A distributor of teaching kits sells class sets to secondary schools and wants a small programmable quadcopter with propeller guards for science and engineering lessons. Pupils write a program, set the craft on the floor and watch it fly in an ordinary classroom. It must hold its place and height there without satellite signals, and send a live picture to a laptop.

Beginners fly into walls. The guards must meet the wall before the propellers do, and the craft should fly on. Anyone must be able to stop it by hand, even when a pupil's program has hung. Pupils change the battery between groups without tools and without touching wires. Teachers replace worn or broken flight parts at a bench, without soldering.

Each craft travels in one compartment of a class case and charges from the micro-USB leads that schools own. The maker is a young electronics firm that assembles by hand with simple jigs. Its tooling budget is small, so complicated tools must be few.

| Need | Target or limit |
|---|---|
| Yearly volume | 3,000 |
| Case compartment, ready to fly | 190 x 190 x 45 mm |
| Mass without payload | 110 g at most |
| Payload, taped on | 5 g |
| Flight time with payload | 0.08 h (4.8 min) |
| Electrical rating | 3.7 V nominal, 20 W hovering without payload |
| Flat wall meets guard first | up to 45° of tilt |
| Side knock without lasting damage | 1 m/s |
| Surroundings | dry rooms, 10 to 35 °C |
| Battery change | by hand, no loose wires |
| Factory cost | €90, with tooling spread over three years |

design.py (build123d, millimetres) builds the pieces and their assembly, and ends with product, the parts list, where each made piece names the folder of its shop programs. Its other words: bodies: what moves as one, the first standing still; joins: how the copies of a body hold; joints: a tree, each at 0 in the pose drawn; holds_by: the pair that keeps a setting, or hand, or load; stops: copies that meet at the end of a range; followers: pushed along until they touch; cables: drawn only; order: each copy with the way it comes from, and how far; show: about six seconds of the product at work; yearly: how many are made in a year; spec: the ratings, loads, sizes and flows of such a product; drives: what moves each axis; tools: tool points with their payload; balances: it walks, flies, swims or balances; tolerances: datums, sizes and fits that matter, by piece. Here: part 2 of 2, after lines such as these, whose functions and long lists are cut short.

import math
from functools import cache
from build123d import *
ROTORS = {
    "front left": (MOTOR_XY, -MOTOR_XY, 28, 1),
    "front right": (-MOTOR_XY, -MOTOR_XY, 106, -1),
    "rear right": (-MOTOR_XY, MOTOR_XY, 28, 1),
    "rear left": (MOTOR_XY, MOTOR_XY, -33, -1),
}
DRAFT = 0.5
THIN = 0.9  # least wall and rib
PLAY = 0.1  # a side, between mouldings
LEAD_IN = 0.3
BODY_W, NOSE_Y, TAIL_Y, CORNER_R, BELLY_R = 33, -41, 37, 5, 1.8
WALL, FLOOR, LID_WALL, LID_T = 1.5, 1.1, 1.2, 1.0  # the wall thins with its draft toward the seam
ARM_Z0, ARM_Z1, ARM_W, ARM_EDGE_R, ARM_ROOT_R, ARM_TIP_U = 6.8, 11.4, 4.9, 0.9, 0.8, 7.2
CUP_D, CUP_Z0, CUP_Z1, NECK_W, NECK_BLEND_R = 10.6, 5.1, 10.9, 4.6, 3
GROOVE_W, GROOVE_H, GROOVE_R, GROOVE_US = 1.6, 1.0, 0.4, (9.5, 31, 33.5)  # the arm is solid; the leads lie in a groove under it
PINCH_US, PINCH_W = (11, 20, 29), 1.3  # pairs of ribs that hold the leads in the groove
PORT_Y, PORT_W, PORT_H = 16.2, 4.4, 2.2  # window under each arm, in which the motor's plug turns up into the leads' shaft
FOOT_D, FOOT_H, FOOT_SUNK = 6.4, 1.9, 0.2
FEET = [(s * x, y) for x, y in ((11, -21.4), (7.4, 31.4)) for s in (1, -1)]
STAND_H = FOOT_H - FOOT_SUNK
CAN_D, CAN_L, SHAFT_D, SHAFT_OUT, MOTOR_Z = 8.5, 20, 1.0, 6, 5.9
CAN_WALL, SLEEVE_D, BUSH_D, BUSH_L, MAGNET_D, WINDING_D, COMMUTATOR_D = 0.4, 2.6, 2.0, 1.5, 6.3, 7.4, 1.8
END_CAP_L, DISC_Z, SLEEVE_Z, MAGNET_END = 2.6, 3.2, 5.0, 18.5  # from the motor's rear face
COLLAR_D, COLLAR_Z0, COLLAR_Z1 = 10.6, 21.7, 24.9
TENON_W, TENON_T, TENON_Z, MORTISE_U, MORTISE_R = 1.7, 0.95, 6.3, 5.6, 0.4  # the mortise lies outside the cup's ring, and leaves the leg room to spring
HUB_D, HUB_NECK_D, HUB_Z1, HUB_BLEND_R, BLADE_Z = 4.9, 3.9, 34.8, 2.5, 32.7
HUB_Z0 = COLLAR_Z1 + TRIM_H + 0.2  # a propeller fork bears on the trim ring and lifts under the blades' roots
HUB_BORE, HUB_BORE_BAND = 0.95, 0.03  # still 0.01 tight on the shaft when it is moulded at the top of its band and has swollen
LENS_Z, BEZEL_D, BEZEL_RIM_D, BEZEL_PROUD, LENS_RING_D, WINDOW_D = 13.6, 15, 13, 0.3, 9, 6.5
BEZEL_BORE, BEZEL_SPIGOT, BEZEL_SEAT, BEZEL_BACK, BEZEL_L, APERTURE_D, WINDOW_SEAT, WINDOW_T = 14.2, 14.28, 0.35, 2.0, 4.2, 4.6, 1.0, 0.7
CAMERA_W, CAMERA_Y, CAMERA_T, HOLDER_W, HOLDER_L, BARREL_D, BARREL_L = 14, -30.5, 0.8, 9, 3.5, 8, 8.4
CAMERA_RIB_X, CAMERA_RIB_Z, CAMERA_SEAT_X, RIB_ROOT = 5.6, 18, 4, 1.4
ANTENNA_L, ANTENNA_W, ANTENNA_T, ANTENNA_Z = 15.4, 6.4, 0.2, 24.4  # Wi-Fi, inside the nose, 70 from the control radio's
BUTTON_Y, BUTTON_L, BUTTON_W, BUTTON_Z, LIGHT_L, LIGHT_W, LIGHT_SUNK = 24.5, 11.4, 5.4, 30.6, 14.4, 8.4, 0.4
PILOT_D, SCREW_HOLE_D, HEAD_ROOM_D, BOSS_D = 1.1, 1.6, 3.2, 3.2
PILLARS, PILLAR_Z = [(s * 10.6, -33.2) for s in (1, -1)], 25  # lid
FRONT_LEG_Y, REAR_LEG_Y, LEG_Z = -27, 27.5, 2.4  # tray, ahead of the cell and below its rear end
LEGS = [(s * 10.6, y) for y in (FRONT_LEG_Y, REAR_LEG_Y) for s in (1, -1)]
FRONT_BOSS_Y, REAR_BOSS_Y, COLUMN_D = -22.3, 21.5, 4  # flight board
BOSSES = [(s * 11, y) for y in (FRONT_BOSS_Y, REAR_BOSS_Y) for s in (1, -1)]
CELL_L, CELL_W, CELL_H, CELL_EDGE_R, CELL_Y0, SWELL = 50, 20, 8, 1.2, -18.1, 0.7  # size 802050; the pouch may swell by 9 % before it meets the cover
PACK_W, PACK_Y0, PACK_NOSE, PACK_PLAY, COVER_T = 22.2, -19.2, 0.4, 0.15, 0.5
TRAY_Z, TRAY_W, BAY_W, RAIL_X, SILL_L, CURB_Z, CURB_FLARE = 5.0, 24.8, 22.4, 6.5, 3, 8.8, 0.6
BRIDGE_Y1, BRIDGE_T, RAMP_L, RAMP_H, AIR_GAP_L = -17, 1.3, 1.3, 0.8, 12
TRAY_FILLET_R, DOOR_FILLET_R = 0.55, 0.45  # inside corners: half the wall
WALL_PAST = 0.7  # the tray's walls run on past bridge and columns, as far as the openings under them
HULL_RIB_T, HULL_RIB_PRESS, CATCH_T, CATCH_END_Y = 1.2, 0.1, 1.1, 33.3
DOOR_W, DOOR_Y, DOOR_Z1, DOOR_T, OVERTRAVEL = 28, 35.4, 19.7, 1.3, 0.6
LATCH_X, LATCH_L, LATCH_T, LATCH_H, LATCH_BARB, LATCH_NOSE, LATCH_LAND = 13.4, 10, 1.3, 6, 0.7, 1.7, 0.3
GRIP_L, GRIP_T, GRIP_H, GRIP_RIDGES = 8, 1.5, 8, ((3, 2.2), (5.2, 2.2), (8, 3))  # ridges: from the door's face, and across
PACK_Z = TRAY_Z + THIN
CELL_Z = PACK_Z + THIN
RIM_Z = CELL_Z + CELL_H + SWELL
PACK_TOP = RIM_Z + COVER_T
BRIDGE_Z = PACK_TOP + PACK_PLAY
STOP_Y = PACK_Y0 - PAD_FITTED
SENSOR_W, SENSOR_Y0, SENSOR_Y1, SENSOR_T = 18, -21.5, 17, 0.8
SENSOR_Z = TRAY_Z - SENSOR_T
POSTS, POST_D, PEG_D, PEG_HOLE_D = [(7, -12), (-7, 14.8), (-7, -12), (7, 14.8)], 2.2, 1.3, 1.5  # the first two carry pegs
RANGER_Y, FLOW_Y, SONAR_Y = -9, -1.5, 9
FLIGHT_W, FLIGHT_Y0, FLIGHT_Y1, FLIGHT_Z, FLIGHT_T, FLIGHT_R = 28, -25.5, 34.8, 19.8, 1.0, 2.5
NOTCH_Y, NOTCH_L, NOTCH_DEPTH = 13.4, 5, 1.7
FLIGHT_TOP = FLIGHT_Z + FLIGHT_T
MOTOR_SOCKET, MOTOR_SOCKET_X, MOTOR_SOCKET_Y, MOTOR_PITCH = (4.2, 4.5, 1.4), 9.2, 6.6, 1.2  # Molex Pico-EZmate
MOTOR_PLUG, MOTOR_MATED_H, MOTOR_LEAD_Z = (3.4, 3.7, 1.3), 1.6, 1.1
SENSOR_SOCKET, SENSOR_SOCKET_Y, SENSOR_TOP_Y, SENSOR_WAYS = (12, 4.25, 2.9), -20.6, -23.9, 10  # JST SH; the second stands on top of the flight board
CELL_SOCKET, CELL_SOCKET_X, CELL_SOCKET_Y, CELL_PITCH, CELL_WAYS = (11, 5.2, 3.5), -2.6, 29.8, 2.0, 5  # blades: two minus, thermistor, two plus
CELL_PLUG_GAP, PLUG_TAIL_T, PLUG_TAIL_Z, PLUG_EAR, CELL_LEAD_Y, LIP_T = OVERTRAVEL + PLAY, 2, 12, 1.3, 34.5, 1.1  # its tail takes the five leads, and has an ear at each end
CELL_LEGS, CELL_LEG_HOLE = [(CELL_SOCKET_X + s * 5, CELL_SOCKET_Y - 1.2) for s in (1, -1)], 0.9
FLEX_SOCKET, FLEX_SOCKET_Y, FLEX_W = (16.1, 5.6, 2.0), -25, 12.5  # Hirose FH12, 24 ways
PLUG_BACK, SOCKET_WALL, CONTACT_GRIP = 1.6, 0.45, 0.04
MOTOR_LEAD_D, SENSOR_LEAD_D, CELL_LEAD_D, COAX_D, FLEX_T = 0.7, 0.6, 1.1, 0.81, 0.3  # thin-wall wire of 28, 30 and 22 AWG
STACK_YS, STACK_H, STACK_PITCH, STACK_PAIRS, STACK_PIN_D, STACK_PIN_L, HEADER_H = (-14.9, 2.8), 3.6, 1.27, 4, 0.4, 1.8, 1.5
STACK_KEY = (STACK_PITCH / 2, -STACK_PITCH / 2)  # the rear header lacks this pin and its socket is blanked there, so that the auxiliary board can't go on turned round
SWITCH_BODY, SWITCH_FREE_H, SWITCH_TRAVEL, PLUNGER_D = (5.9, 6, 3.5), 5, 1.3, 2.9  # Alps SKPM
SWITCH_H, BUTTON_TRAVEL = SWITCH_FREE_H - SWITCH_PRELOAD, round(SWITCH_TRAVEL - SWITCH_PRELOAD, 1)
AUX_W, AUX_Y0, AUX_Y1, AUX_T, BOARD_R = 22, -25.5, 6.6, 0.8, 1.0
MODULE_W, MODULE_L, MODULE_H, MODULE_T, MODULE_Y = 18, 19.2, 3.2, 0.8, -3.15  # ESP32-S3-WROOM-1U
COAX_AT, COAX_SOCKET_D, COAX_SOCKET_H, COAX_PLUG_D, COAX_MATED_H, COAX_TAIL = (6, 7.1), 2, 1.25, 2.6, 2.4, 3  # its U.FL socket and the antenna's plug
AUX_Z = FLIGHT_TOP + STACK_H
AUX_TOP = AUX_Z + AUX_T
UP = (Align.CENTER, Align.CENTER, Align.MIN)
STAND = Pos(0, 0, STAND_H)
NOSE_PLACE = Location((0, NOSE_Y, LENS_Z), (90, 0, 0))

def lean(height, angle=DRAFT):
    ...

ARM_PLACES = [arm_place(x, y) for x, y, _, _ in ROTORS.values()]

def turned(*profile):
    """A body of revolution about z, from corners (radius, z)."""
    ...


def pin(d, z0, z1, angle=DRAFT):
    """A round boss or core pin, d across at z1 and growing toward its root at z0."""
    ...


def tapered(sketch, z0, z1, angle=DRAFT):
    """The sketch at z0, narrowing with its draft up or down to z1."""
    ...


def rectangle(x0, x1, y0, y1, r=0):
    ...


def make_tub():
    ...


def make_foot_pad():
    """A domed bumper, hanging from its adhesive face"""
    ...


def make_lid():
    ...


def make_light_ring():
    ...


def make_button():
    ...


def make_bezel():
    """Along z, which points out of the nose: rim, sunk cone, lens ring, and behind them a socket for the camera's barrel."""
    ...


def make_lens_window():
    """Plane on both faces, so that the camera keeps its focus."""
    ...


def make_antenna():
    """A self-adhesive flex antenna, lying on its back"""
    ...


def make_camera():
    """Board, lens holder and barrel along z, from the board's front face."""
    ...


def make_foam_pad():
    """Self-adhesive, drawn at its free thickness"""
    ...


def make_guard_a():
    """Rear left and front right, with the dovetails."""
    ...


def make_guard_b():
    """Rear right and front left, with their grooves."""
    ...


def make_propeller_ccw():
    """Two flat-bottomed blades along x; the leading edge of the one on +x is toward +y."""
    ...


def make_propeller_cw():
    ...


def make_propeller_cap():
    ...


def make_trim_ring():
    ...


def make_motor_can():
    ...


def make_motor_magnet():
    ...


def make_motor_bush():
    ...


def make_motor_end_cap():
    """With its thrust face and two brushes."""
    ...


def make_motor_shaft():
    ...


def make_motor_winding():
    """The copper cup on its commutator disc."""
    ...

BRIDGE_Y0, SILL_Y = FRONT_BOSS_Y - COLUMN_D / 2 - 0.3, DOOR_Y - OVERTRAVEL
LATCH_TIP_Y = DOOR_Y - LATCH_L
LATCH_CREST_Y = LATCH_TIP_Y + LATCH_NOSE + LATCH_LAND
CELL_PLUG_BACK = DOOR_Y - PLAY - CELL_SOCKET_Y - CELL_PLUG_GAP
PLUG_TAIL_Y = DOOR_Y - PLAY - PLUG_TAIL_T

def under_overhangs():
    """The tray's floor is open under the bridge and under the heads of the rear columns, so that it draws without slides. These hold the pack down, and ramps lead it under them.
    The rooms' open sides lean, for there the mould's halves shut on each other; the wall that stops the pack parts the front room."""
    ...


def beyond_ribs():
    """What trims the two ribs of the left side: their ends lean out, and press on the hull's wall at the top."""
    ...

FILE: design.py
@cache
def make_battery_tray():
    """The pack slides on two unbroken rails between two walls. The walls rise to the flight board, carry it, and shut the motors' leads out of the bay."""
    half, outer, catch_x = BAY_W / 2, TRAY_W / 2, LATCH_X + PLAY
    front, ear_x = FRONT_LEG_Y - BOSS_D / 2 - 0.3, LEGS[0][0] - BOSS_D / 2 - 0.3
    catch_y = LATCH_CREST_Y + LATCH_X + LATCH_BARB - catch_x
    with BuildSketch() as floor:
        add(rectangle(ear_x, outer, front, BRIDGE_Y0))
        add(rectangle(RAIL_X, outer, BRIDGE_Y0, SILL_Y))
        add(rectangle(0, outer, SILL_Y - SILL_L, SILL_Y))
        add(rectangle(RAIL_X, catch_x + CATCH_T, catch_y, CATCH_END_Y))
        mirror(about=Plane.YZ)
    with BuildSketch() as curb:  # it leads the pack in under its latches, and its end stops the door
        Polygon(
            (half, front), (outer, front), (outer, SILL_Y - SILL_L), (outer + CURB_FLARE / 2, SILL_Y), (half + CURB_FLARE, SILL_Y), (half, SILL_Y - SILL_L), align=None,
        )
    with BuildSketch() as catch:  # the door's barb springs out ahead of it
        add(rectangle(catch_x, catch_x + CATCH_T, catch_y, CATCH_END_Y))
        chamfer(catch.vertices().group_by(Axis.Y)[-1].sort_by(Axis.X)[0], CURB_FLARE)
    with BuildPart() as tray:
        add(tapered(curb.sketch, TRAY_Z, CURB_Z))
        add(tapered(catch.sketch, TRAY_Z, RIM_Z))
        add(tapered(rectangle(half, outer, BRIDGE_Y0 - WALL_PAST, REAR_BOSS_Y + COLUMN_D / 2 + WALL_PAST), TRAY_Z, FLIGHT_Z))
        # A gap at the top lets air in under the board
        add(tapered(rectangle(0, BODY_W, -AIR_GAP_L / 2, AIR_GAP_L / 2), FLIGHT_Z, BRIDGE_Z), mode=Mode.SUBTRACT)
        # Columns for the board's screws. A rib from each closes the leads' shaft; its end leans out and presses on the hull's wall, so that the board can't sway
        with Locations(*BOSSES[::2]):
            add(pin(COLUMN_D, TRAY_Z, FLIGHT_Z))
        for y in (FRONT_BOSS_Y, REAR_BOSS_Y):
            add(tapered(rectangle(half, BODY_W / 2, y - HULL_RIB_T / 2, y + HULL_RIB_T / 2), TRAY_Z, FLIGHT_Z))
        add(beyond_ribs(), mode=Mode.SUBTRACT)
        mirror(about=Plane.YZ)
        add(tapered(floor.sketch, TRAY_Z, PACK_Z))
        # The bridge at the front, with the wall that carries the foam and shields the sensor lead
        add(tapered(rectangle(-half - THIN / 2, half + THIN / 2, BRIDGE_Y0, BRIDGE_Y1), TRAY_Z, BRIDGE_Z + BRIDGE_T))
        add(under_overhangs(), mode=Mode.SUBTRACT)
        rails = tray.edges().filter_by(Axis.Y).filter_by_position(Axis.Z, PACK_Z - PLAY, PACK_Z + PLAY).filter_by_position(Axis.Y, BRIDGE_Y1, REAR_BOSS_Y - COLUMN_D)
        fillet([e for e in rails if abs(abs(e.center().X) - half) < PLAY], TRAY_FILLET_R)
        with BuildSketch(Plane.YZ):
            with Locations((SILL_Y, PACK_Z)):
                RegularPolygon(PACK_NOSE, 4)
        extrude(amount=half, both=True, mode=Mode.SUBTRACT)
        with Locations(*BOSSES):
            add(pin(PILOT_D, FLIGHT_Z, BRIDGE_Z), mode=Mode.SUBTRACT)
        with Locations(*LEGS):
            add(pin(BOSS_D, TRAY_Z, LEG_Z))
            add(pin(PILOT_D, LEG_Z, PACK_Z), mode=Mode.SUBTRACT)
    return tray.part


@cache
def pack_room():
    with BuildPart() as room:
        add(tapered(rectangle(THIN - PACK_W / 2, PACK_W / 2 - THIN, PACK_Y0 + THIN, DOOR_Y), RIM_Z, CELL_Z))
        fillet(room.edges() - room.edges().group_by(Axis.Z)[-1], DOOR_FILLET_R)
    return room.part


@cache
def make_battery_door():
    """A drawer with a bevelled nose, in which the cell is taped. The plug's ears stand in two slots, and its back bears on the door's plate.
    Two sprung barbs hold the pack in; their backs slope at 45 degrees, so that a pull of about 15 N on the grip draws it."""
    face_y, plug_half = DOOR_Y + DOOR_T, CELL_SOCKET[0] / 2
    slot_half = plug_half + PLUG_EAR + PLAY
    with BuildSketch() as plate:
        add(rectangle(-DOOR_W / 2, DOOR_W / 2, DOOR_Y, face_y))
        chamfer(plate.vertices().group_by(Axis.Y)[-1], PACK_NOSE)
    roots = lambda sketch: [v for v in sketch.vertices() if abs(v.Y - DOOR_Y) < PLAY and abs(v.X) < LATCH_X + PLAY]
    with BuildSketch() as outline:
        add(rectangle(-PACK_W / 2, PACK_W / 2, PACK_Y0, face_y))
        chamfer(outline.vertices().group_by(Axis.Y)[0], PACK_NOSE)
        add(plate.sketch)
        fillet(roots(outline), DOOR_FILLET_R)
    with BuildSketch() as grip:
        add(rectangle(-GRIP_T / 2, GRIP_T / 2, DOOR_Y + DOOR_T / 2, face_y + GRIP_L))
        for out, d in GRIP_RIDGES:
            with Locations((0, face_y + out)):
                Circle(d / 2)
    with BuildSketch() as latch:
        Polygon(
            (LATCH_X - LATCH_T, DOOR_Y + DOOR_T / 2), (LATCH_X - LATCH_T, LATCH_TIP_Y), (LATCH_X - 0.2, LATCH_TIP_Y), (LATCH_X + LATCH_BARB, LATCH_CREST_Y - LATCH_LAND),
            (LATCH_X + LATCH_BARB, LATCH_CREST_Y), (LATCH_X, LATCH_CREST_Y + LATCH_BARB), (LATCH_X, DOOR_Y + DOOR_T / 2), align=None,
        )
        add(plate.sketch)
        fillet(roots(latch), DOOR_FILLET_R)
    with BuildPart() as nose:  # it stands as high as the cover, and shields its edge
        add(tapered(outline.sketch & rectangle(-PACK_W, PACK_W, PACK_Y0, PACK_Y0 + THIN), RIM_Z, PACK_TOP, 0))
        chamfer(nose.edges().group_by(Axis.Z)[-1].sort_by(Axis.Y)[0], PACK_NOSE - PLAY)
    with BuildPart() as door:
        add(tapered(outline.sketch, RIM_Z, PACK_Z))
        chamfer([e for e in door.edges().group_by(Axis.Z)[0] if e.center().Y < DOOR_Y - DOOR_FILLET_R], PACK_NOSE)
        add(tapered(latch.sketch, RIM_Z, RIM_Z - LATCH_H))
        mirror(about=Plane.YZ)
        add(nose.part)
        add(tapered(grip.sketch, RIM_Z, RIM_Z - GRIP_H))
        for z in (PACK_Z, PACK_TOP):
            add(tapered(plate.sketch, RIM_Z, z))
        add(tapered(rectangle(CELL_SOCKET_X - plug_half, CELL_SOCKET_X + plug_half, DOOR_Y, face_y), RIM_Z, DOOR_Z1))
        add(pack_room(), mode=Mode.SUBTRACT)
        for s in (1, -1):
            x0, x1 = CELL_SOCKET_X + s * plug_half, CELL_SOCKET_X + s * (slot_half + THIN)
            add(tapered(rectangle(x0, x1, PLUG_TAIL_Y - PLAY - LIP_T, DOOR_Y + DOOR_T / 2), CELL_Z - PLAY, RIM_Z))
        add(tapered(rectangle(CELL_SOCKET_X - slot_half, CELL_SOCKET_X + slot_half, PLUG_TAIL_Y - PLAY, DOOR_Y), RIM_Z, PLUG_TAIL_Z), mode=Mode.SUBTRACT)
    return door.part


COVER_CORNERS = [
    (-PACK_W / 2, PACK_Y0 + THIN + PLAY), (PACK_W / 2, PACK_Y0 + THIN + PLAY), (PACK_W / 2, DOOR_Y - PLAY),
    *[(CELL_SOCKET_X + s * (CELL_SOCKET[0] / 2 + PLAY), y) for s in (1, -1) for y in (DOOR_Y - PLAY, PLUG_TAIL_Y - LEAD_IN)[::s]],
    (-PACK_W / 2, DOOR_Y - PLAY),
]


def make_battery_cover():
    """Bonded on the drawer's rim. It closes the pack over cell and leads, and keeps the plug's ears in their slots."""
    with BuildPart() as cover:
        with BuildSketch():
            Polygon(*COVER_CORNERS, align=None)
        extrude(amount=COVER_T)
    return cover.part


def make_cell():
    """The pouch is round along its sides and at its folded end; the protection board squares the other."""
    with BuildPart() as cell:
        Box(CELL_W, CELL_L, CELL_H, align=(Align.CENTER, Align.MIN, Align.MIN))
        fillet(cell.edges() - cell.edges().group_by(Axis.Y)[-1], CELL_EDGE_R)
    return cell.part


# ---------------------------------------------------------------- boards and what stands on them

def make_flight_board():
    with BuildPart() as board:
        with BuildSketch():
            add(rectangle(-FLIGHT_W / 2, FLIGHT_W / 2, FLIGHT_Y0, FLIGHT_Y1, FLIGHT_R))
            with GridLocations(FLIGHT_W, 2 * NOTCH_Y, 2, 2):
                RectangleRounded(2 * NOTCH_DEPTH, NOTCH_L, BOARD_R, mode=Mode.SUBTRACT)
            with Locations(*BOSSES):
                Circle(SCREW_HOLE_D / 2, mode=Mode.SUBTRACT)
            with Locations(*CELL_LEGS):
                Circle(CELL_LEG_HOLE / 2, mode=Mode.SUBTRACT)
        extrude(amount=FLIGHT_T)
    return board.part


def make_auxiliary_board():
    with BuildPart() as board:
        extrude(rectangle(-AUX_W / 2, AUX_W / 2, AUX_Y0, AUX_Y1, BOARD_R), amount=AUX_T)
    return board.part


def make_sensor_board():
    """Built with its parts on top; it is turned over about y in the craft."""
    with BuildPart() as board:
        with BuildSketch():
            add(rectangle(-SENSOR_W / 2, SENSOR_W / 2, SENSOR_Y0, SENSOR_Y1, BOARD_R))
            with Locations(*[(-x, y) for x, y in POSTS[:2]]):
                Circle(PEG_HOLE_D / 2, mode=Mode.SUBTRACT)
        extrude(amount=SENSOR_T)
    return board.part


def plug_nose(width, depth, height):
    """What of a plug enters its socket, with the rib that keys it."""
    with BuildPart() as nose:
        with Locations((0, 0, SOCKET_WALL)):
            Box(width - 2 * SOCKET_WALL, 0.65 * depth, height - 2 * SOCKET_WALL, align=(Align.CENTER, Align.MIN, Align.MIN))
            Box(1, 0.65 * depth, height - SOCKET_WALL, align=(Align.CENTER, Align.MIN, Align.MIN))
    return nose.part


def make_socket(width, depth, height):
    """A side-entry socket standing on z = 0, its mouth at y = 0 facing -y."""
    with BuildPart() as socket:
        Box(width, depth, height, align=(Align.CENTER, Align.MIN, Align.MIN))
        add(plug_nose(width, depth, height), mode=Mode.SUBTRACT)
    return socket.part


def make_plug(width, depth, height, back=PLUG_BACK):
    with BuildPart() as plug:
        add(plug_nose(width + CONTACT_GRIP, depth, height))
        chamfer(plug.faces().sort_by(Axis.Y)[-1].edges().filter_by(lambda e: e.length > 1.1), LEAD_IN)
        with Locations((0, 0, 0.2)):
            Box(width, back, height - 0.2, align=(Align.CENTER, Align.MAX, Align.MIN))
    return plug.part


def make_cell_plug():
    """Right-angled: the five leads enter the end of its tail, and the two ears beside it take the pull."""
    tail = (Align.CENTER, Align.MIN, Align.MAX)
    with BuildPart() as plug:
        add(make_plug(*CELL_SOCKET, CELL_PLUG_BACK))
        with Locations((0, -CELL_PLUG_BACK, FLIGHT_Z - PLUG_TAIL_Z)):
            Box(CELL_SOCKET[0], PLUG_TAIL_T, FLIGHT_Z - CELL_SOCKET[2] - PLUG_TAIL_Z, align=tail)
            Box(CELL_SOCKET[0] + 2 * PLUG_EAR, PLUG_TAIL_T, RIM_Z - PLAY - PLUG_TAIL_Z, align=tail)
    return plug.part


def make_motor_plug(grip=CONTACT_GRIP):
    """Pressed into its socket from above; the leads leave toward -y."""
    width, length, height = MOTOR_PLUG
    with BuildPart() as plug:
        with Locations((0, MOTOR_SOCKET[1] / 2, MOTOR_MATED_H)):
            Box(width + grip, length + grip, height, align=(Align.CENTER, Align.CENTER, Align.MAX))
    return plug.part


def make_motor_socket():
    with BuildPart() as socket:
        Box(*MOTOR_SOCKET, align=(Align.CENTER, Align.MIN, Align.MIN))
        add(make_motor_plug(0), mode=Mode.SUBTRACT)
        with Locations((0, 0, MOTOR_LEAD_Z - MOTOR_LEAD_D / 2 - PLAY)):  # notch for the leads
            Box(MOTOR_PITCH + MOTOR_LEAD_D + 2 * PLAY, 2, MOTOR_SOCKET[2], align=UP, mode=Mode.SUBTRACT)
    return socket.part


def make_flex_socket():
    with BuildPart() as socket:
        Box(*FLEX_SOCKET, align=(Align.CENTER, Align.MIN, Align.MIN))
        with Locations((0, 0, FLEX_SOCKET[2] / 2)):
            Box(FLEX_W + 0.1, 2 * 3, 0.4, mode=Mode.SUBTRACT)
    return socket.part


def stack_pins(d, keyed):
    ways = GridLocations(STACK_PITCH, STACK_PITCH, 2, STACK_PAIRS).locations
    with BuildPart() as pins:
        with Locations([way for way in ways if not keyed or way.position != Vector(STACK_KEY)]):
            Cylinder(d / 2, STACK_PIN_L, align=(Align.CENTER, Align.CENTER, Align.MAX))
    return pins.part.moved(Location((0, 0, STACK_H - HEADER_H)))


def make_stack_socket(keyed=False):
    with BuildPart() as socket:
        Box(3, STACK_PAIRS * STACK_PITCH + 0.4, STACK_H - HEADER_H, align=UP)
        add(stack_pins(STACK_PIN_D - CONTACT_GRIP, keyed), mode=Mode.SUBTRACT)
    return socket.part


def make_stack_header(keyed=False):
    with BuildPart() as header:
        with Locations((0, 0, STACK_H - HEADER_H)):
            Box(3.4, STACK_PAIRS * STACK_PITCH, HEADER_H, align=UP)
        add(stack_pins(STACK_PIN_D, keyed))
    return header.part


def make_switch_body():
    with BuildPart() as body:
        Box(*SWITCH_BODY, align=UP)
        chamfer(body.edges().filter_by(Axis.Z), 0.4)
        add(pin(PLUNGER_D + 0.1, SWITCH_BODY[2], 1, 0), mode=Mode.SUBTRACT)
    return body.part


def make_switch_plunger():
    return pin(PLUNGER_D, 1 + BUTTON_TRAVEL, SWITCH_H, 0)


def make_vision_module():
    """Its shield leaves one corner free for the antenna's socket."""
    with BuildPart() as module:
        with BuildSketch():
            add(rectangle(-7.8, 7.8, -8.5, 8.9))
            with Locations(COAX_AT):
                Rectangle(4.4, 4.4, mode=Mode.SUBTRACT)
        extrude(amount=MODULE_H)
        Box(MODULE_W, MODULE_L, MODULE_T, align=UP)
        with Locations(COAX_AT):
            Cylinder(COAX_SOCKET_D / 2, MODULE_T + COAX_SOCKET_H, align=UP)
    return module.part


def make_antenna_plug():
    """Stands on the module's board, over its socket; the coaxial lead leaves along x."""
    with BuildPart() as plug:
        add(pin(COAX_PLUG_D, 0, COAX_MATED_H, 0))
        with Locations((0, 0, COAX_MATED_H)):
            Box(COAX_TAIL, 1.4, 1.2, align=(Align.MIN, Align.CENTER, Align.MAX))
        add(pin(COAX_SOCKET_D - CONTACT_GRIP / 2, 0, COAX_SOCKET_H, 0), mode=Mode.SUBTRACT)
    return plug.part


def make_flow_sensor():
    with BuildPart() as sensor:
        Box(6, 6, 2.28, align=UP)
        add(turned((0, 0), (2.4, 0), (2.4, 3.7), (1.4, 3.7), (0.6, 3.1), (0, 3.1)))
    return sensor.part


def make_infrared_ranger():
    with BuildPart() as sensor:
        Box(4.9, 2.5, 1.56, align=UP)
        with Locations((-1.5, 0, 1.56), (1.5, 0, 1.56)):
            Cylinder(0.6, 0.3, mode=Mode.SUBTRACT)
    return sensor.part


def make_ultrasonic_sensor():
    with BuildPart() as sensor:
        Box(3.5, 3.5, 1.26, align=UP)
        add(turned((0, 1), (3.1, 1), (3.1, 3.7), (2.5, 3.7), (0.4, 1.4), (0, 1.4)))
    return sensor.part


def make_screw(length):
    """Pan head, cross recess, thread-forming, 1.4 mm."""
    with BuildPart() as screw:
        add(turned((0, -length), (0.15, -length), (0.7, 1.12 - length), (0.7, 0), (1.35, 0), (1.35, 0.67), (0.95, 1.16), (0, 1.16)))
        with Locations((0, 0, 1.16)):
            Box(1.5, 0.35, 1.2, mode=Mode.SUBTRACT)
            Box(0.35, 1.5, 1.2, mode=Mode.SUBTRACT)
    return screw.part


# ---------------------------------------------------------------- places

FLIP = Rot(0, 180, 0)
MOTOR_PLACES = [place * Pos(0, 0, MOTOR_Z) for place in ARM_PLACES]
MOTOR_SOCKET_PLACES = [Location((math.copysign(MOTOR_SOCKET_X, x), math.copysign(MOTOR_SOCKET_Y, y), FLIGHT_TOP), (0, 0, 180 * (y > 0))) for x, y, _, _ in ROTORS.values()]
SENSOR_SOCKET_PLACES = [Pos(0, SENSOR_SOCKET_Y, SENSOR_Z) * FLIP, Pos(0, SENSOR_TOP_Y, FLIGHT_TOP)]
CELL_SOCKET_PLACE = Location((CELL_SOCKET_X, CELL_SOCKET_Y, FLIGHT_Z), (180, 0, 0))
ANTENNA_PLACE = Location((0, NOSE_Y + WALL - lean(ANTENNA_Z - ARM_Z0), ANTENNA_Z), (DRAFT - 90, 0, 0))
COAX_PLACE = Pos(COAX_AT[0], MODULE_Y + COAX_AT[1], AUX_TOP + MODULE_T)
PAD_PLACES = [
    Location((0, CAMERA_Y + CAMERA_T, LENS_Z), (-90, 0, 0)),
    Location((0, STOP_Y + lean(CELL_Z + CELL_H / 2 - TRAY_Z + 1), CELL_Z + CELL_H / 2), (-90 - DRAFT, 0, 0)),
    Location((0, MODULE_Y, AUX_TOP + MODULE_H)),
]

if __name__ == "__main__":
    can, magnet, bush, end_cap = make_motor_can(), make_motor_magnet(), make_motor_bush(), make_motor_end_cap()
    shaft, winding = make_motor_shaft(), make_motor_winding()
    foot, trim, cap = make_foot_pad(), make_trim_ring(), make_propeller_cap()
    guard_a, guard_b, ccw, cw = make_guard_a(), make_guard_b(), make_propeller_ccw(), make_propeller_cw()
    pad, short_screw, long_screw = make_foam_pad(), make_screw(4), make_screw(5)
    motor_socket, motor_plug = make_motor_socket(), make_motor_plug()
    sensor_socket, sensor_plug = make_socket(*SENSOR_SOCKET), make_plug(*SENSOR_SOCKET)
    assembly = Compound(children=[
        STAND * make_tub(),  # Tub-1
        STAND * make_lid(),  # Lid-1
        STAND * Location((0, BUTTON_Y, 0)) * make_light_ring(),  # Light ring-1
        STAND * Location((0, BUTTON_Y, 0)) * make_button(),  # Button-1
        STAND * NOSE_PLACE * make_bezel(),  # Bezel-1
        STAND * NOSE_PLACE * Pos(0, 0, -WINDOW_SEAT) * make_lens_window(),  # Lens window-1
        STAND * Location((0, CAMERA_Y, LENS_Z), (90, 0, 0)) * make_camera(),  # Camera-1
        *[STAND * place * pad for place in PAD_PLACES],  # Foam pad
        *[STAND * Pos(x, y, FOOT_SUNK) * foot for x, y in FEET],  # Foot pad
        *[STAND * place * can for place in MOTOR_PLACES],  # Motor can
        *[STAND * place * magnet for place in MOTOR_PLACES],  # Motor magnet
        *[STAND * place * Pos(0, 0, z) * bush for place in MOTOR_PLACES for z in (SLEEVE_Z, CAN_L - BUSH_L)],  # Motor bush
        *[STAND * place * end_cap for place in MOTOR_PLACES],  # Motor end cap
        *[STAND * place * shaft for place in MOTOR_PLACES],  # Motor shaft
        *[STAND * place * winding for place in MOTOR_PLACES],  # Motor winding
        *[STAND * Location((x, y, 0), (0, 0, 180 * (y < 0))) * guard_a for x, y, _, _ in ROTORS.values() if x * y > 0],  # Guard A
        *[STAND * Location((x, y, 0), (0, 0, 180 * (y < 0))) * guard_b for x, y, _, _ in ROTORS.values() if x * y < 0],  # Guard B
        *[STAND * place * Pos(0, 0, COLLAR_Z1) * trim for place in ARM_PLACES],  # Trim ring
        *[STAND * Location((x, y, 0), (0, 0, angle)) * ccw for x, y, angle, sense in ROTORS.values() if sense > 0],  # Propeller CCW
        *[STAND * Location((x, y, 0), (0, 0, angle)) * cw for x, y, angle, sense in ROTORS.values() if sense < 0],  # Propeller CW
        *[STAND * place * Pos(0, 0, HUB_Z1) * cap for place in ARM_PLACES],  # Propeller cap
        STAND * make_battery_tray(),  # Battery tray-1
        STAND * make_battery_door(),  # Battery door-1
        STAND * Pos(0, 0, RIM_Z) * make_battery_cover(),  # Battery cover-1
        STAND * Location((0, CELL_Y0, CELL_Z)) * make_cell(),  # Cell-1
        STAND * Pos(0, 0, TRAY_Z) * FLIP * make_sensor_board(),  # Sensor board-1
        STAND * Pos(0, FLOW_Y, SENSOR_Z) * FLIP * make_flow_sensor(),  # Flow sensor-1
        STAND * Pos(0, RANGER_Y, SENSOR_Z) * FLIP * make_infrared_ranger(),  # Infrared ranger-1
        STAND * Pos(0, SONAR_Y, SENSOR_Z) * FLIP * make_ultrasonic_sensor(),  # Ultrasonic sensor-1
        STAND * Location((0, 0, FLIGHT_Z)) * make_flight_board(),  # Flight board-1
        *[STAND * place * motor_socket for place in MOTOR_SOCKET_PLACES],  # Motor socket
        *[STAND * place * motor_plug for place in MOTOR_SOCKET_PLACES],  # Motor plug
        *[STAND * place * sensor_socket for place in SENSOR_SOCKET_PLACES],  # Sensor socket
        *[STAND * place * sensor_plug for place in SENSOR_SOCKET_PLACES],  # Sensor plug
        STAND * CELL_SOCKET_PLACE * make_socket(*CELL_SOCKET),  # Cell socket-1
        STAND * CELL_SOCKET_PLACE * Pos(0, -CELL_PLUG_GAP, 0) * make_cell_plug(),  # Cell plug-1
        STAND * Location((0, BUTTON_Y, FLIGHT_TOP)) * make_switch_body(),  # Switch body-1
        STAND * Location((0, BUTTON_Y, FLIGHT_TOP)) * make_switch_plunger(),  # Switch plunger-1
        STAND * Location((0, STACK_YS[0], FLIGHT_TOP)) * make_stack_socket(),  # Stack socket-1
        STAND * Location((0, STACK_YS[0], FLIGHT_TOP)) * make_stack_header(),  # Stack header-1
        STAND * Location((0, STACK_YS[1], FLIGHT_TOP)) * make_stack_socket(keyed=True),  # Keyed socket-1
        STAND * Location((0, STACK_YS[1], FLIGHT_TOP)) * make_stack_header(keyed=True),  # Keyed header-1
        STAND * Location((0, 0, AUX_Z)) * make_auxiliary_board(),  # Auxiliary board-1
        STAND * Location((0, MODULE_Y, AUX_TOP)) * make_vision_module(),  # Vision module-1
        STAND * ANTENNA_PLACE * make_antenna(),  # Antenna-1
        STAND * COAX_PLACE * make_antenna_plug(),  # Antenna plug-1

        STAND * Location((0, FLEX_SOCKET_Y, AUX_TOP)) * make_flex_socket(),  # Flex socket-1
        *[STAND * Pos(x, y, LEG_Z - FLOOR) * FLIP * short_screw for x, y in LEGS],  # Tray screw
        *[STAND * Pos(x, y, FLIGHT_TOP) * short_screw for x, y in BOSSES],  # Board screw
        *[STAND * Pos(x, y, PILLAR_Z - FLOOR) * FLIP * long_screw for x, y in PILLARS],  # Lid screw
    ])


# ---------------------------------------------------------------- leads

ABOVE, BELOW, AHEAD, BEHIND = [0, 0, 1], [0, 0, -1], [0, -1, 0], [0, 1, 0]


def way_point(point, direction, place=Location()):
    start = (STAND * place * Pos(*point)).position
    return ["airframe", list(start), list(((STAND * place * Pos(Vector(point) + Vector(direction))).position - start).normalized())]


def lead(d, finish, *points):
    return {"d": d, "finish": finish, "through": [way_point(*point) for point in points]}


def motor_lead(arm_frame, socket_frame, side, finish):
    """From the end cap along the groove, under the guard's leg, through the window, up the shaft between tray and hull and over the board's edge into its plug."""
    v, low, high, port = side * MOTOR_LEAD_D / 2, (CUP_Z0 + MOTOR_Z) / 2, ARM_Z0 + GROOVE_H / 2, ARM_Z0 - PORT_H / 2
    in_arm = [
        ((-2, v, MOTOR_Z - 0.1), (1, 0, -0.3)), ((1, v, low), (1, 0, 0)), ((MORTISE_U, v, low), (1, 0, 0)), ((PINCH_US[0], v, high), (1, 0, 0)),
        ((PINCH_US[-1], v, high), (1, 0, 0)), ((36, v, port), (1, 0, 0)), ((39.3, v, port), (1, 0, 0)),
        ((42.2, v, port + 2.9), (0, 0, 1)), ((42.2, v, FLIGHT_TOP - 0.6), (0, 0, 1)), ((44.6, v, FLIGHT_TOP + 1.8), (1, 0, 0)),
    ]
    pin_x = -side * MOTOR_PITCH / 2
    return lead(MOTOR_LEAD_D, finish, *((*point, arm_frame) for point in in_arm), ((pin_x, (MOTOR_SOCKET[1] - MOTOR_PLUG[1]) / 2, MOTOR_LEAD_Z), BEHIND, socket_frame))


def sensor_lead(x, finish):
    """Up between the camera and the tray, and round the flight board's front edge to the socket on top of it.
    A loop under the front bridge gives 4.5 of slack, so that the upper plug can be lifted over the tub's rim."""
    mid, y, z, r = SENSOR_SOCKET[2] / 2, FLIGHT_Y0 - 0.6, TRAY_Z + 0.5, 1.95
    loop = [((x, y + out * r, z + k * r), way) for k, (out, way) in enumerate(((0, ABOVE), (1, BEHIND), (2, ABOVE), (1, AHEAD), (0, ABOVE)))]
    return lead(
        SENSOR_LEAD_D, finish, ((x, SENSOR_SOCKET_Y - PLUG_BACK, SENSOR_Z - mid), AHEAD), *loop, ((x, y, CAMERA_RIB_Z - 1.2), ABOVE),
        ((x, y - 1.3, FLIGHT_TOP - 0.4), ABOVE), ((x, SENSOR_TOP_Y - PLUG_BACK, FLIGHT_TOP + mid), BEHIND))


def cell_lead(way, d, finish):
    """Inside the pack, from the cell's protection board up into that way of the plug; it never bends in use."""
    x = CELL_SOCKET_X + (way - (CELL_WAYS - 1) / 2) * CELL_PITCH
    return lead(d, finish, ((x, CELL_Y0 + CELL_L, CELL_Z + 1), (0, 1, 0.4)), ((x, CELL_LEAD_Y, PLUG_TAIL_Z), ABOVE))


def antenna_lead():
    """Along the auxiliary board's edge, and between the camera's flex and the lid's boss to the nose."""
    x, z = AUX_W / 2 + 1.3, AUX_TOP + 1.6
    return lead(
        COAX_D, "grey rubber", ((COAX_TAIL, 0, COAX_MATED_H - 0.6), (1, 0, 0), COAX_PLACE), ((x, 0, z + 0.6), AHEAD), ((x, FRONT_BOSS_Y, z), AHEAD),
        ((6.8, CAMERA_Y - 1.5, z), AHEAD), ((0, 0, ANTENNA_T + COAX_D / 2), (-1, 0, 0), ANTENNA_PLACE))


def flex_way(x):
    y, z = CAMERA_Y + CAMERA_T / 2, AUX_TOP + FLEX_SOCKET[2] / 2
    return lead(FLEX_T, "#c8781e plastic", ((x, y, LENS_Z + CAMERA_W / 2), ABOVE), ((x, y, z - 3), ABOVE), ((x, y + 3, z), BEHIND), ((x, FLEX_SOCKET_Y + 2.9, z), BEHIND))


# ---------------------------------------------------------------- product

BLUE, COPPER = "#1f5aa6 plastic", "#c8814e anodised aluminium"
MOTOR = "coreless brushed motor 8520, 3.7 V, 2 A, 50000 rpm free, winding 0.5 ohm"
SWITCH = "long-travel tact switch Alps SKPM, 1.6 N, 1.3 mm travel"
FOUR = (1, 2, 3, 4)
PROPELLERS = ["Propeller CCW-1", "Propeller CW-1", "Propeller CCW-2", "Propeller CW-2"]
GUARDS = ["Guard B-1", "Guard A-1", "Guard B-2", "Guard A-2"]
STACK_SOCKETS, STACK_HEADERS = ["Stack socket-1", "Keyed socket-1"], ["Stack header-1", "Keyed header-1"]


def copies(name, count):
    return [f"{name}-{k + 1}" for k in range(count)]


def put(names, way, travel):
    return {"put": names, "from": way, "travel": travel}


def motor_parts(k):
    return [f"Motor can-{k}", f"Motor magnet-{k}", f"Motor bush-{2 * k - 1}", f"Motor bush-{2 * k}", f"Motor end cap-{k}", f"Motor shaft-{k}", f"Motor winding-{k}"]


product = {
    "name": "Teaching quadcopter",
    "yearly": 3000,
    "pieces": {
        "Tub": {"folder": "tub", "material": "PC-ABS", "finish": BLUE},
        "Lid": {"folder": "lid", "material": "PC-ABS", "finish": BLUE},
        "Battery tray": {"folder": "battery_tray", "material": "PC-ABS", "finish": "dark grey plastic"},
        "Battery door": {"folder": "battery_door", "material": "PC-ABS", "finish": BLUE},
        "Battery cover": {"folder": "battery_cover", "material": "PC", "finish": "dark grey plastic"},
        "Guard A": {"folder": "guard_a", "material": "PA6", "finish": BLUE},
        "Guard B": {"folder": "guard_b", "material": "PA6", "finish": BLUE},
        "Propeller CCW": {"folder": "propeller_ccw", "material": "PA6", "finish": "#3a373d plastic"},
        "Propeller CW": {"folder": "propeller_cw", "material": "PA6", "finish": "#3a373d plastic"},
        "Propeller cap": {"folder": "propeller_cap", "material": "aluminium 6061-T6", "finish": COPPER},
        "Trim ring": {"folder": "trim_ring", "material": "aluminium 6061-T6", "finish": COPPER},
        "Bezel": {"folder": "bezel", "material": "ABS", "finish": "#1d1c21 plastic"},
        "Button": {"folder": "button", "material": "ABS", "finish": "#9999a8 plastic"},
        "Light ring": {"folder": "light_ring", "material": "PC", "finish": "#7db6ff plastic"},
        "Foam pad": {"folder": "foam_pad", "material": "foam", "finish": "black foam"},
        "Flight board": {"folder": "flight_board", "material": "FR4", "finish": "green"},
        "Auxiliary board": {"folder": "auxiliary_board", "material": "FR4", "finish": "green"},
        "Sensor board": {"folder": "sensor_board", "material": "FR4", "finish": "green"},
        "Motor can": {"bought": MOTOR, "material": "steel", "finish": "#66636b nickel", "grams": 1.8},
        "Motor magnet": {"bought": MOTOR, "material": "steel", "finish": "blackened steel", "grams": 2.1},
        "Motor bush": {"bought": MOTOR, "material": "sintered bronze", "finish": "bronze", "grams": 0.03},
        "Motor end cap": {"bought": MOTOR, "material": "PA6", "finish": "black plastic", "grams": 0.15},
        "Motor shaft": {"bought": MOTOR, "material": "stainless steel 420", "finish": "stainless steel", "grams": 0.15},
        "Motor winding": {"bought": MOTOR, "material": "copper", "finish": "copper", "grams": 0.75},
        "Cell": {"bought": "lithium-polymer battery 3.7 V 600 mAh 25C, 50 x 20 x 8, with protection circuit and thermistor", "finish": "aluminium", "grams": 16},
        "Camera": {"bought": "camera module OV2640 with 8 mm lens and 24-way flex, 3.3 V 0.15 W", "finish": "black plastic", "grams": 1.8},
        "Lens window": {"bought": "plane coated glass window 6.5 x 0.7", "material": "glass", "finish": "clear", "grams": 0.06},
        "Foot pad": {"bought": "self-adhesive rubber bumper 3M Bumpon SJ5382, 6.4 x 1.9", "material": "rubber", "finish": "black rubber", "grams": 0.04},
        "Vision module": {"bought": "Wi-Fi processor module ESP32-S3-WROOM-1U, 3.3 V 0.5 W", "finish": "nickel", "grams": 2.5},
        "Antenna": {"bought": "self-adhesive flex antenna 2.4 GHz, 15.4 x 6.4, with coaxial lead", "finish": "black plastic", "grams": 0.15},
        "Antenna plug": {"bought": "coaxial plug U.FL", "material": "brass", "finish": "gold", "grams": 0.05},
        "Flow sensor": {"bought": "optical-flow sensor PMW3901MB-TXQT with lens LN03-ZSZ, 2.0 V", "finish": "black plastic", "grams": 0.25},
        "Infrared ranger": {"bought": "infrared time-of-flight sensor VL53L1X, 3.0 V", "finish": "black plastic", "grams": 0.03},
        "Ultrasonic sensor": {"bought": "ultrasonic range sensor ICU-10201 with horn, 1.8 V", "finish": "dark grey plastic", "grams": 0.2},
        "Switch body": {"bought": SWITCH, "finish": "black plastic", "grams": 0.13},
        "Switch plunger": {"bought": SWITCH, "finish": "grey plastic", "grams": 0.03},
        "Motor socket": {"bought": "socket Molex Pico-EZmate 78171-0002, 2 pins, 3 A", "finish": "white plastic", "grams": 0.08},
        "Motor plug": {"bought": "plug Molex Pico-EZmate 78172-0002, 2 pins, 3 A", "finish": "white plastic", "grams": 0.04},
        "Sensor socket": {"bought": "socket JST SM10B-SRSS-TB, 10 pins", "finish": "white plastic", "grams": 0.17},
        "Sensor plug": {"bought": "plug JST SHR-10V-S, 10 pins", "finish": "white plastic", "grams": 0.1},
        "Cell socket": {"bought": "blade socket, 5 ways at 2.0 mm, 7 A a blade", "material": "PA6", "finish": "black plastic", "grams": 0.35},
        "Cell plug": {"bought": "blade plug, right-angled, with mounting ears, 5 ways at 2.0 mm, 7 A a blade", "material": "PA6", "finish": "black plastic", "grams": 0.35},
        "Flex socket": {"bought": "socket Hirose FH12-24S-0.5SH for flat flex", "finish": "#d8cfb4 plastic", "grams": 0.25},
        "Stack socket": {"bought": "socket 2 x 4 pins, 1.27 mm pitch", "finish": "black plastic", "grams": 0.1},
        "Stack header": {"bought": "pin header plug 2 x 4, 1.27 mm pitch", "finish": "black plastic", "grams": 0.08},
        "Keyed socket": {"bought": "socket 2 x 4 pins, 1.27 mm pitch, polarised by one blanked way", "finish": "black plastic", "grams": 0.1},
        "Keyed header": {"bought": "pin header plug 2 x 4, 1.27 mm pitch, polarised by one pin left out", "finish": "black plastic", "grams": 0.08},
        "Tray screw": {"bought": "TAPPING 1.4x4"},
        "Board screw": {"bought": "TAPPING 1.4x4"},
        "Lid screw": {"bought": "TAPPING 1.4x5"},
    },
    "bodies": {
        "airframe": ["Tub-1"],
        **{f"{name} rotor": [f"Motor shaft-{k}", f"Motor winding-{k}", PROPELLERS[k - 1], f"Propeller cap-{k}"] for k, name in zip(FOUR, ROTORS)},
        "button": ["Button-1"],
        "plunger": ["Switch plunger-1"],
    },
    "joins": [
        # Each can is pressed into the cup's ribs and bedded in a tough, soft acrylic adhesive, which hot air loosens when a motor is worn out
        *[[f"Motor can-{k}", "Tub-1", how] for k in FOUR for how in ("press", "glue")],
        *[[name, "Tub-1", "glue"] for name in (*copies("Foot pad", 4), "Antenna-1")],
        *[[GUARDS[k - 1], f"Motor can-{k}", "press"] for k in FOUR],
        *[[guard, "Tub-1", "snap"] for guard in GUARDS],
        *[[f"Trim ring-{k}", f"Motor can-{k}", "glue"] for k in FOUR],  # a dab of silicone, which lets go when a guard is pulled off
        *[[PROPELLERS[k - 1], f"Motor shaft-{k}", "press"] for k in FOUR],
        *[[PROPELLERS[k - 1], f"Propeller cap-{k}", "glue"] for k in FOUR],
        ["Bezel-1", "Tub-1", "press"], ["Lens window-1", "Bezel-1", "glue"], ["Light ring-1", "Lid-1", "glue"],
        ["Lid-1", "Tub-1", "snap"], ["Battery door-1", "Battery tray-1", "snap"],
        ["Cell-1", "Battery door-1", "glue"], ["Battery cover-1", "Battery door-1", "glue"],  # the cell by double-sided tape, the cover by solvent; the plug floats 0.1 in its slots
        ["Foam pad-1", "Camera-1", "glue"], ["Foam pad-2", "Battery tray-1", "glue"], ["Foam pad-3", "Vision module-1", "glue"],
        *[[name, "Sensor board-1", "solder"] for name in ("Flow sensor-1", "Infrared ranger-1", "Ultrasonic sensor-1", "Sensor socket-1")],
        *[[name, "Flight board-1", "solder"] for name in (*copies("Motor socket", 4), *STACK_SOCKETS, "Sensor socket-2", "Cell socket-1", "Switch body-1")],
        *[[name, "Auxiliary board-1", "solder"] for name in (*STACK_HEADERS, "Vision module-1", "Flex socket-1")],
        *[[f"{kind} plug-{k + 1}", f"{kind} socket-{k + 1}", "press"] for kind, count in (("Motor", 4), ("Sensor", 2), ("Cell", 1)) for k in range(count)],
        *[[header, socket, "press"] for header, socket in zip(STACK_HEADERS, STACK_SOCKETS)], ["Antenna plug-1", "Vision module-1", "press"],
    ],
    "joints": [
        *[{"name": name, "type": "hinge", "on": "airframe", "moves": f"{name} rotor", "at": [x, y, STAND_H + MOTOR_Z + CAN_L], "axis": [0, 0, sense]} for name, (x, y, _, sense) in ROTORS.items()],
        {"name": "button", "type": "slide", "on": "airframe", "moves": "button", "at": [0, BUTTON_Y, STAND_H + BUTTON_Z], "axis": BELOW, "range": [0, BUTTON_TRAVEL], "holds_by": ["Button-1", "Switch plunger-1"]},
        {"name": "switch", "type": "slide", "on": "airframe", "moves": "plunger", "at": [0, BUTTON_Y, STAND_H + FLIGHT_TOP + SWITCH_H], "axis": BELOW, "range": [0, BUTTON_TRAVEL], "holds_by": ["Switch body-1", "Switch plunger-1"]},
    ],
    # The switch's rubber dome keeps the plunger against the button, and the button against the light ring
    "followers": [{"joint": "switch", "between": ["Switch plunger-1", "Button-1"], "toward": -1}],
    "stops": [
        {"joint": "button", "at": 0, "between": ["Button-1", "Light ring-1"]},
        {"joint": "button", "at": BUTTON_TRAVEL, "between": ["Button-1", "Switch plunger-1"]},
        {"joint": "switch", "at": BUTTON_TRAVEL, "between": ["Switch plunger-1", "Switch body-1"]},
    ],
    # Direct drive, 0.7 mN m an ampere, 0.5 ohm. Hover: 19600 rpm, 1.2 mN m, 1.8 A at 2.35 V, two thirds of full duty.
    # Full throttle: 0.37 N of thrust at 3.3 V (25100 rpm, 2.9 A), 0.32 N at 2.95 V on a spent cell. Peak: the current limit of 4.4 A, for 50 ms.
    "drives": [{"joint": name, "by": [f"Motor can-{k}", f"Motor shaft-{k}"], "rated": 0.0014, "peak": 0.003, "speed": 144000, "brake": False} for k, name in zip(FOUR, ROTORS)],
    "tools": [{"on": "Tub-1", "at": [0, 0, STAND_H], "payload_kg": 0.005}],
    "balances": True,
    # Rails, all from the cell (3.7 V, 15 A) through its protection board, its blade plug (two leads of 22 AWG and two blades a pole, 14 A) and a 12 A fuse on the flight board:
    #   VBAT 3.7 V, 5 A in hover, 12 A in bursts: each motor through its Pico-EZmate plug (3 A) and its own CSD17313Q2 (5 A), with a 3 A flyback diode,
    #     a gate pull-down and a 10 milliohm shunt with its amplifier (INA185A2, 0.5 V an ampere). The flight processor holds each motor to 3 A, lets one at a time take 4.4 A for 50 ms, and stops all four if one is blocked
    #   VSYS, through a 1 A fuse of its own, feeds the two 3.0 V regulators, which hold while the cell sags to 3.1 V
    #   +3V0_RADIO, MCP1700, 0.25 A, always on: radio and power processor nRF51822, which reads the button, lights the ring and holds the Wi-Fi off while it listens
    #   +3V0, TLV75730, switched: flight processor STM32F405, MPU-9250, BMP280, the four shunt amplifiers; through the ten-way lead the infrared sensor, and 2.0 and 1.8 V for the flow and ultrasonic sensors
    #   auxiliary 3.3 V, buck-boost ISL91110, 2 A down to 2.5 V of cell, from VBAT through the stack: vision module, and the camera through its flex
    #   USB 5 V: charger MCP73833, 0.3 A, only while the cell's thermistor reads 5 to 45 C; a TVS array TPD2EUSB30 guards the data lines at the socket
    # Stop: on the button the nRF51822 turns +3V0 off; the gates fall and all four motors stop. There are no brakes or encoders.
    "cables": [
        *[motor_lead(frame, socket, side, f"{colour} rubber") for frame, socket, (_, _, _, sense) in zip(ARM_PLACES, MOTOR_SOCKET_PLACES, ROTORS.values())
          for side, colour in zip((1, -1), ("red", "blue") if sense < 0 else ("white", "black"))],
        *[sensor_lead(k - (SENSOR_WAYS - 1) / 2, "red rubber" if k == SENSOR_WAYS - 1 else "black rubber") for k in range(SENSOR_WAYS)],
        *[cell_lead(way, CELL_LEAD_D, "black rubber") for way in (0, 1)], cell_lead(2, SENSOR_LEAD_D, "white rubber"), *[cell_lead(way, CELL_LEAD_D, "red rubber") for way in (3, 4)],
        antenna_lead(),
        *[flex_way(x) for x in range(-5, 6)],
    ],
    "order": [
        put(["Tub-1"], ABOVE, 5),
        {"group": "sensors", "steps": [
            {"put": ["Sensor board-1"]},
            put(["Flow sensor-1", "Infrared ranger-1", "Ultrasonic sensor-1", "Sensor socket-1"], BELOW, 6),
            put(["Sensor plug-1"], AHEAD, 6)]},
        put(["@sensors"], ABOVE, 32),
        {"group": "tray", "steps": [{"put": ["Battery tray-1"]}, {"put": ["Foam pad-2"], "path": [[0, 5, 0], [0, 0, 15]]}]},
        put(["@tray"], ABOVE, 30),
        put(copies("Tray screw", 4), BELOW, 8),
        put(copies("Foot pad", 4), BELOW, 5),
        {"put": ["Antenna-1"], "path": [[0, 2, 0], [0, 0, 10]]},
        {"group": "camera", "steps": [{"put": ["Camera-1"]}, put(["Foam pad-1"], BEHIND, 5)]},
        put(["@camera"], ABOVE, 25),
        put(["Bezel-1"], AHEAD, 8),
        put(["Lens window-1"], AHEAD, 5),
        # Each motor comes with its plug on: this drops through the cup, goes in at the window and up between tray and hull; the leads are pressed into the groove
        *[put(motor_parts(k), ABOVE, 10) for k in FOUR],
        {"group": "flight", "steps": [
            {"put": ["Flight board-1"]},
            put(["Cell socket-1"], BELOW, 6),
            put([*copies("Motor socket", 4), *STACK_SOCKETS, "Sensor socket-2"], ABOVE, 6),
            put(["Switch body-1", "Switch plunger-1"], ABOVE, 6)]},
        put(["@flight"], ABOVE, 18),
        put(copies("Board screw", 4), ABOVE, 15),
        put(copies("Motor plug", 4), ABOVE, 10),
        {"put": ["Sensor plug-2"], "path": [[0, -3, 0], [0, 0, 5]]},
        {"group": "auxiliary", "steps": [
            {"put": ["Auxiliary board-1"]},
            put(STACK_HEADERS, BELOW, 6),
            put(["Vision module-1", "Flex socket-1"], ABOVE, 6),
            put(["Foam pad-3"], ABOVE, 5)]},
        put(["@auxiliary"], ABOVE, 12),
        put(["Antenna plug-1"], ABOVE, 6),
        {"group": "lid", "steps": [{"put": ["Lid-1"]}, put(["Light ring-1"], BELOW, 12), put(["Button-1"], BELOW, 12)]},
        put(["@lid"], ABOVE, 15),
        put(copies("Lid screw", 2), BELOW, 32),
        *[put([guard], ABOVE, 28) for guard in sorted(GUARDS)],  # those with the dovetails first
        put(copies("Trim ring", 4), ABOVE, 10),
        {"group": "cover", "steps": [{"put": ["Battery cover-1"]}, put(["Cell plug-1"], BEHIND, 12)]},
        {"group": "pack", "steps": [{"put": ["Battery door-1"]}, put(["Cell-1"], ABOVE, 15), put(["@cover"], ABOVE, 15)]},
        put(["@pack"], BEHIND, 62),
        put(PROPELLERS, ABOVE, 8),
        put(copies("Propeller cap", 4), ABOVE, 5),
    ],
    "show": [
        {"move": {"button": BUTTON_TRAVEL}, "seconds": 0.4},
        {"light": True, "seconds": 0.3},
        {"move": {"button": 0}, "seconds": 0.3},
        {"move": {name: 360 for name in ROTORS}, "seconds": 1.5},
        {"move": {name: 3600 for name in ROTORS}, "seconds": 3.5, "steady": True},
    ],
    # The bore's grip alone holds and drives a propeller, so it is gauged closer than the moulding's other sizes
    "tolerances": {name: {"features": [{"at": [0, 0, (HUB_Z0 + MOTOR_Z + CAN_L + SHAFT_OUT) / 2], "d": HUB_BORE, "size": [-HUB_BORE_BAND, HUB_BORE_BAND]}]} for name in ("Propeller CCW", "Propeller CW")},
    "spec": {
        "grams": 82,
        "size": [172.6, 172.6, 38.2],
        "volts": 3.7, "watts": 20, "run_hours": 0.08,
    },
}
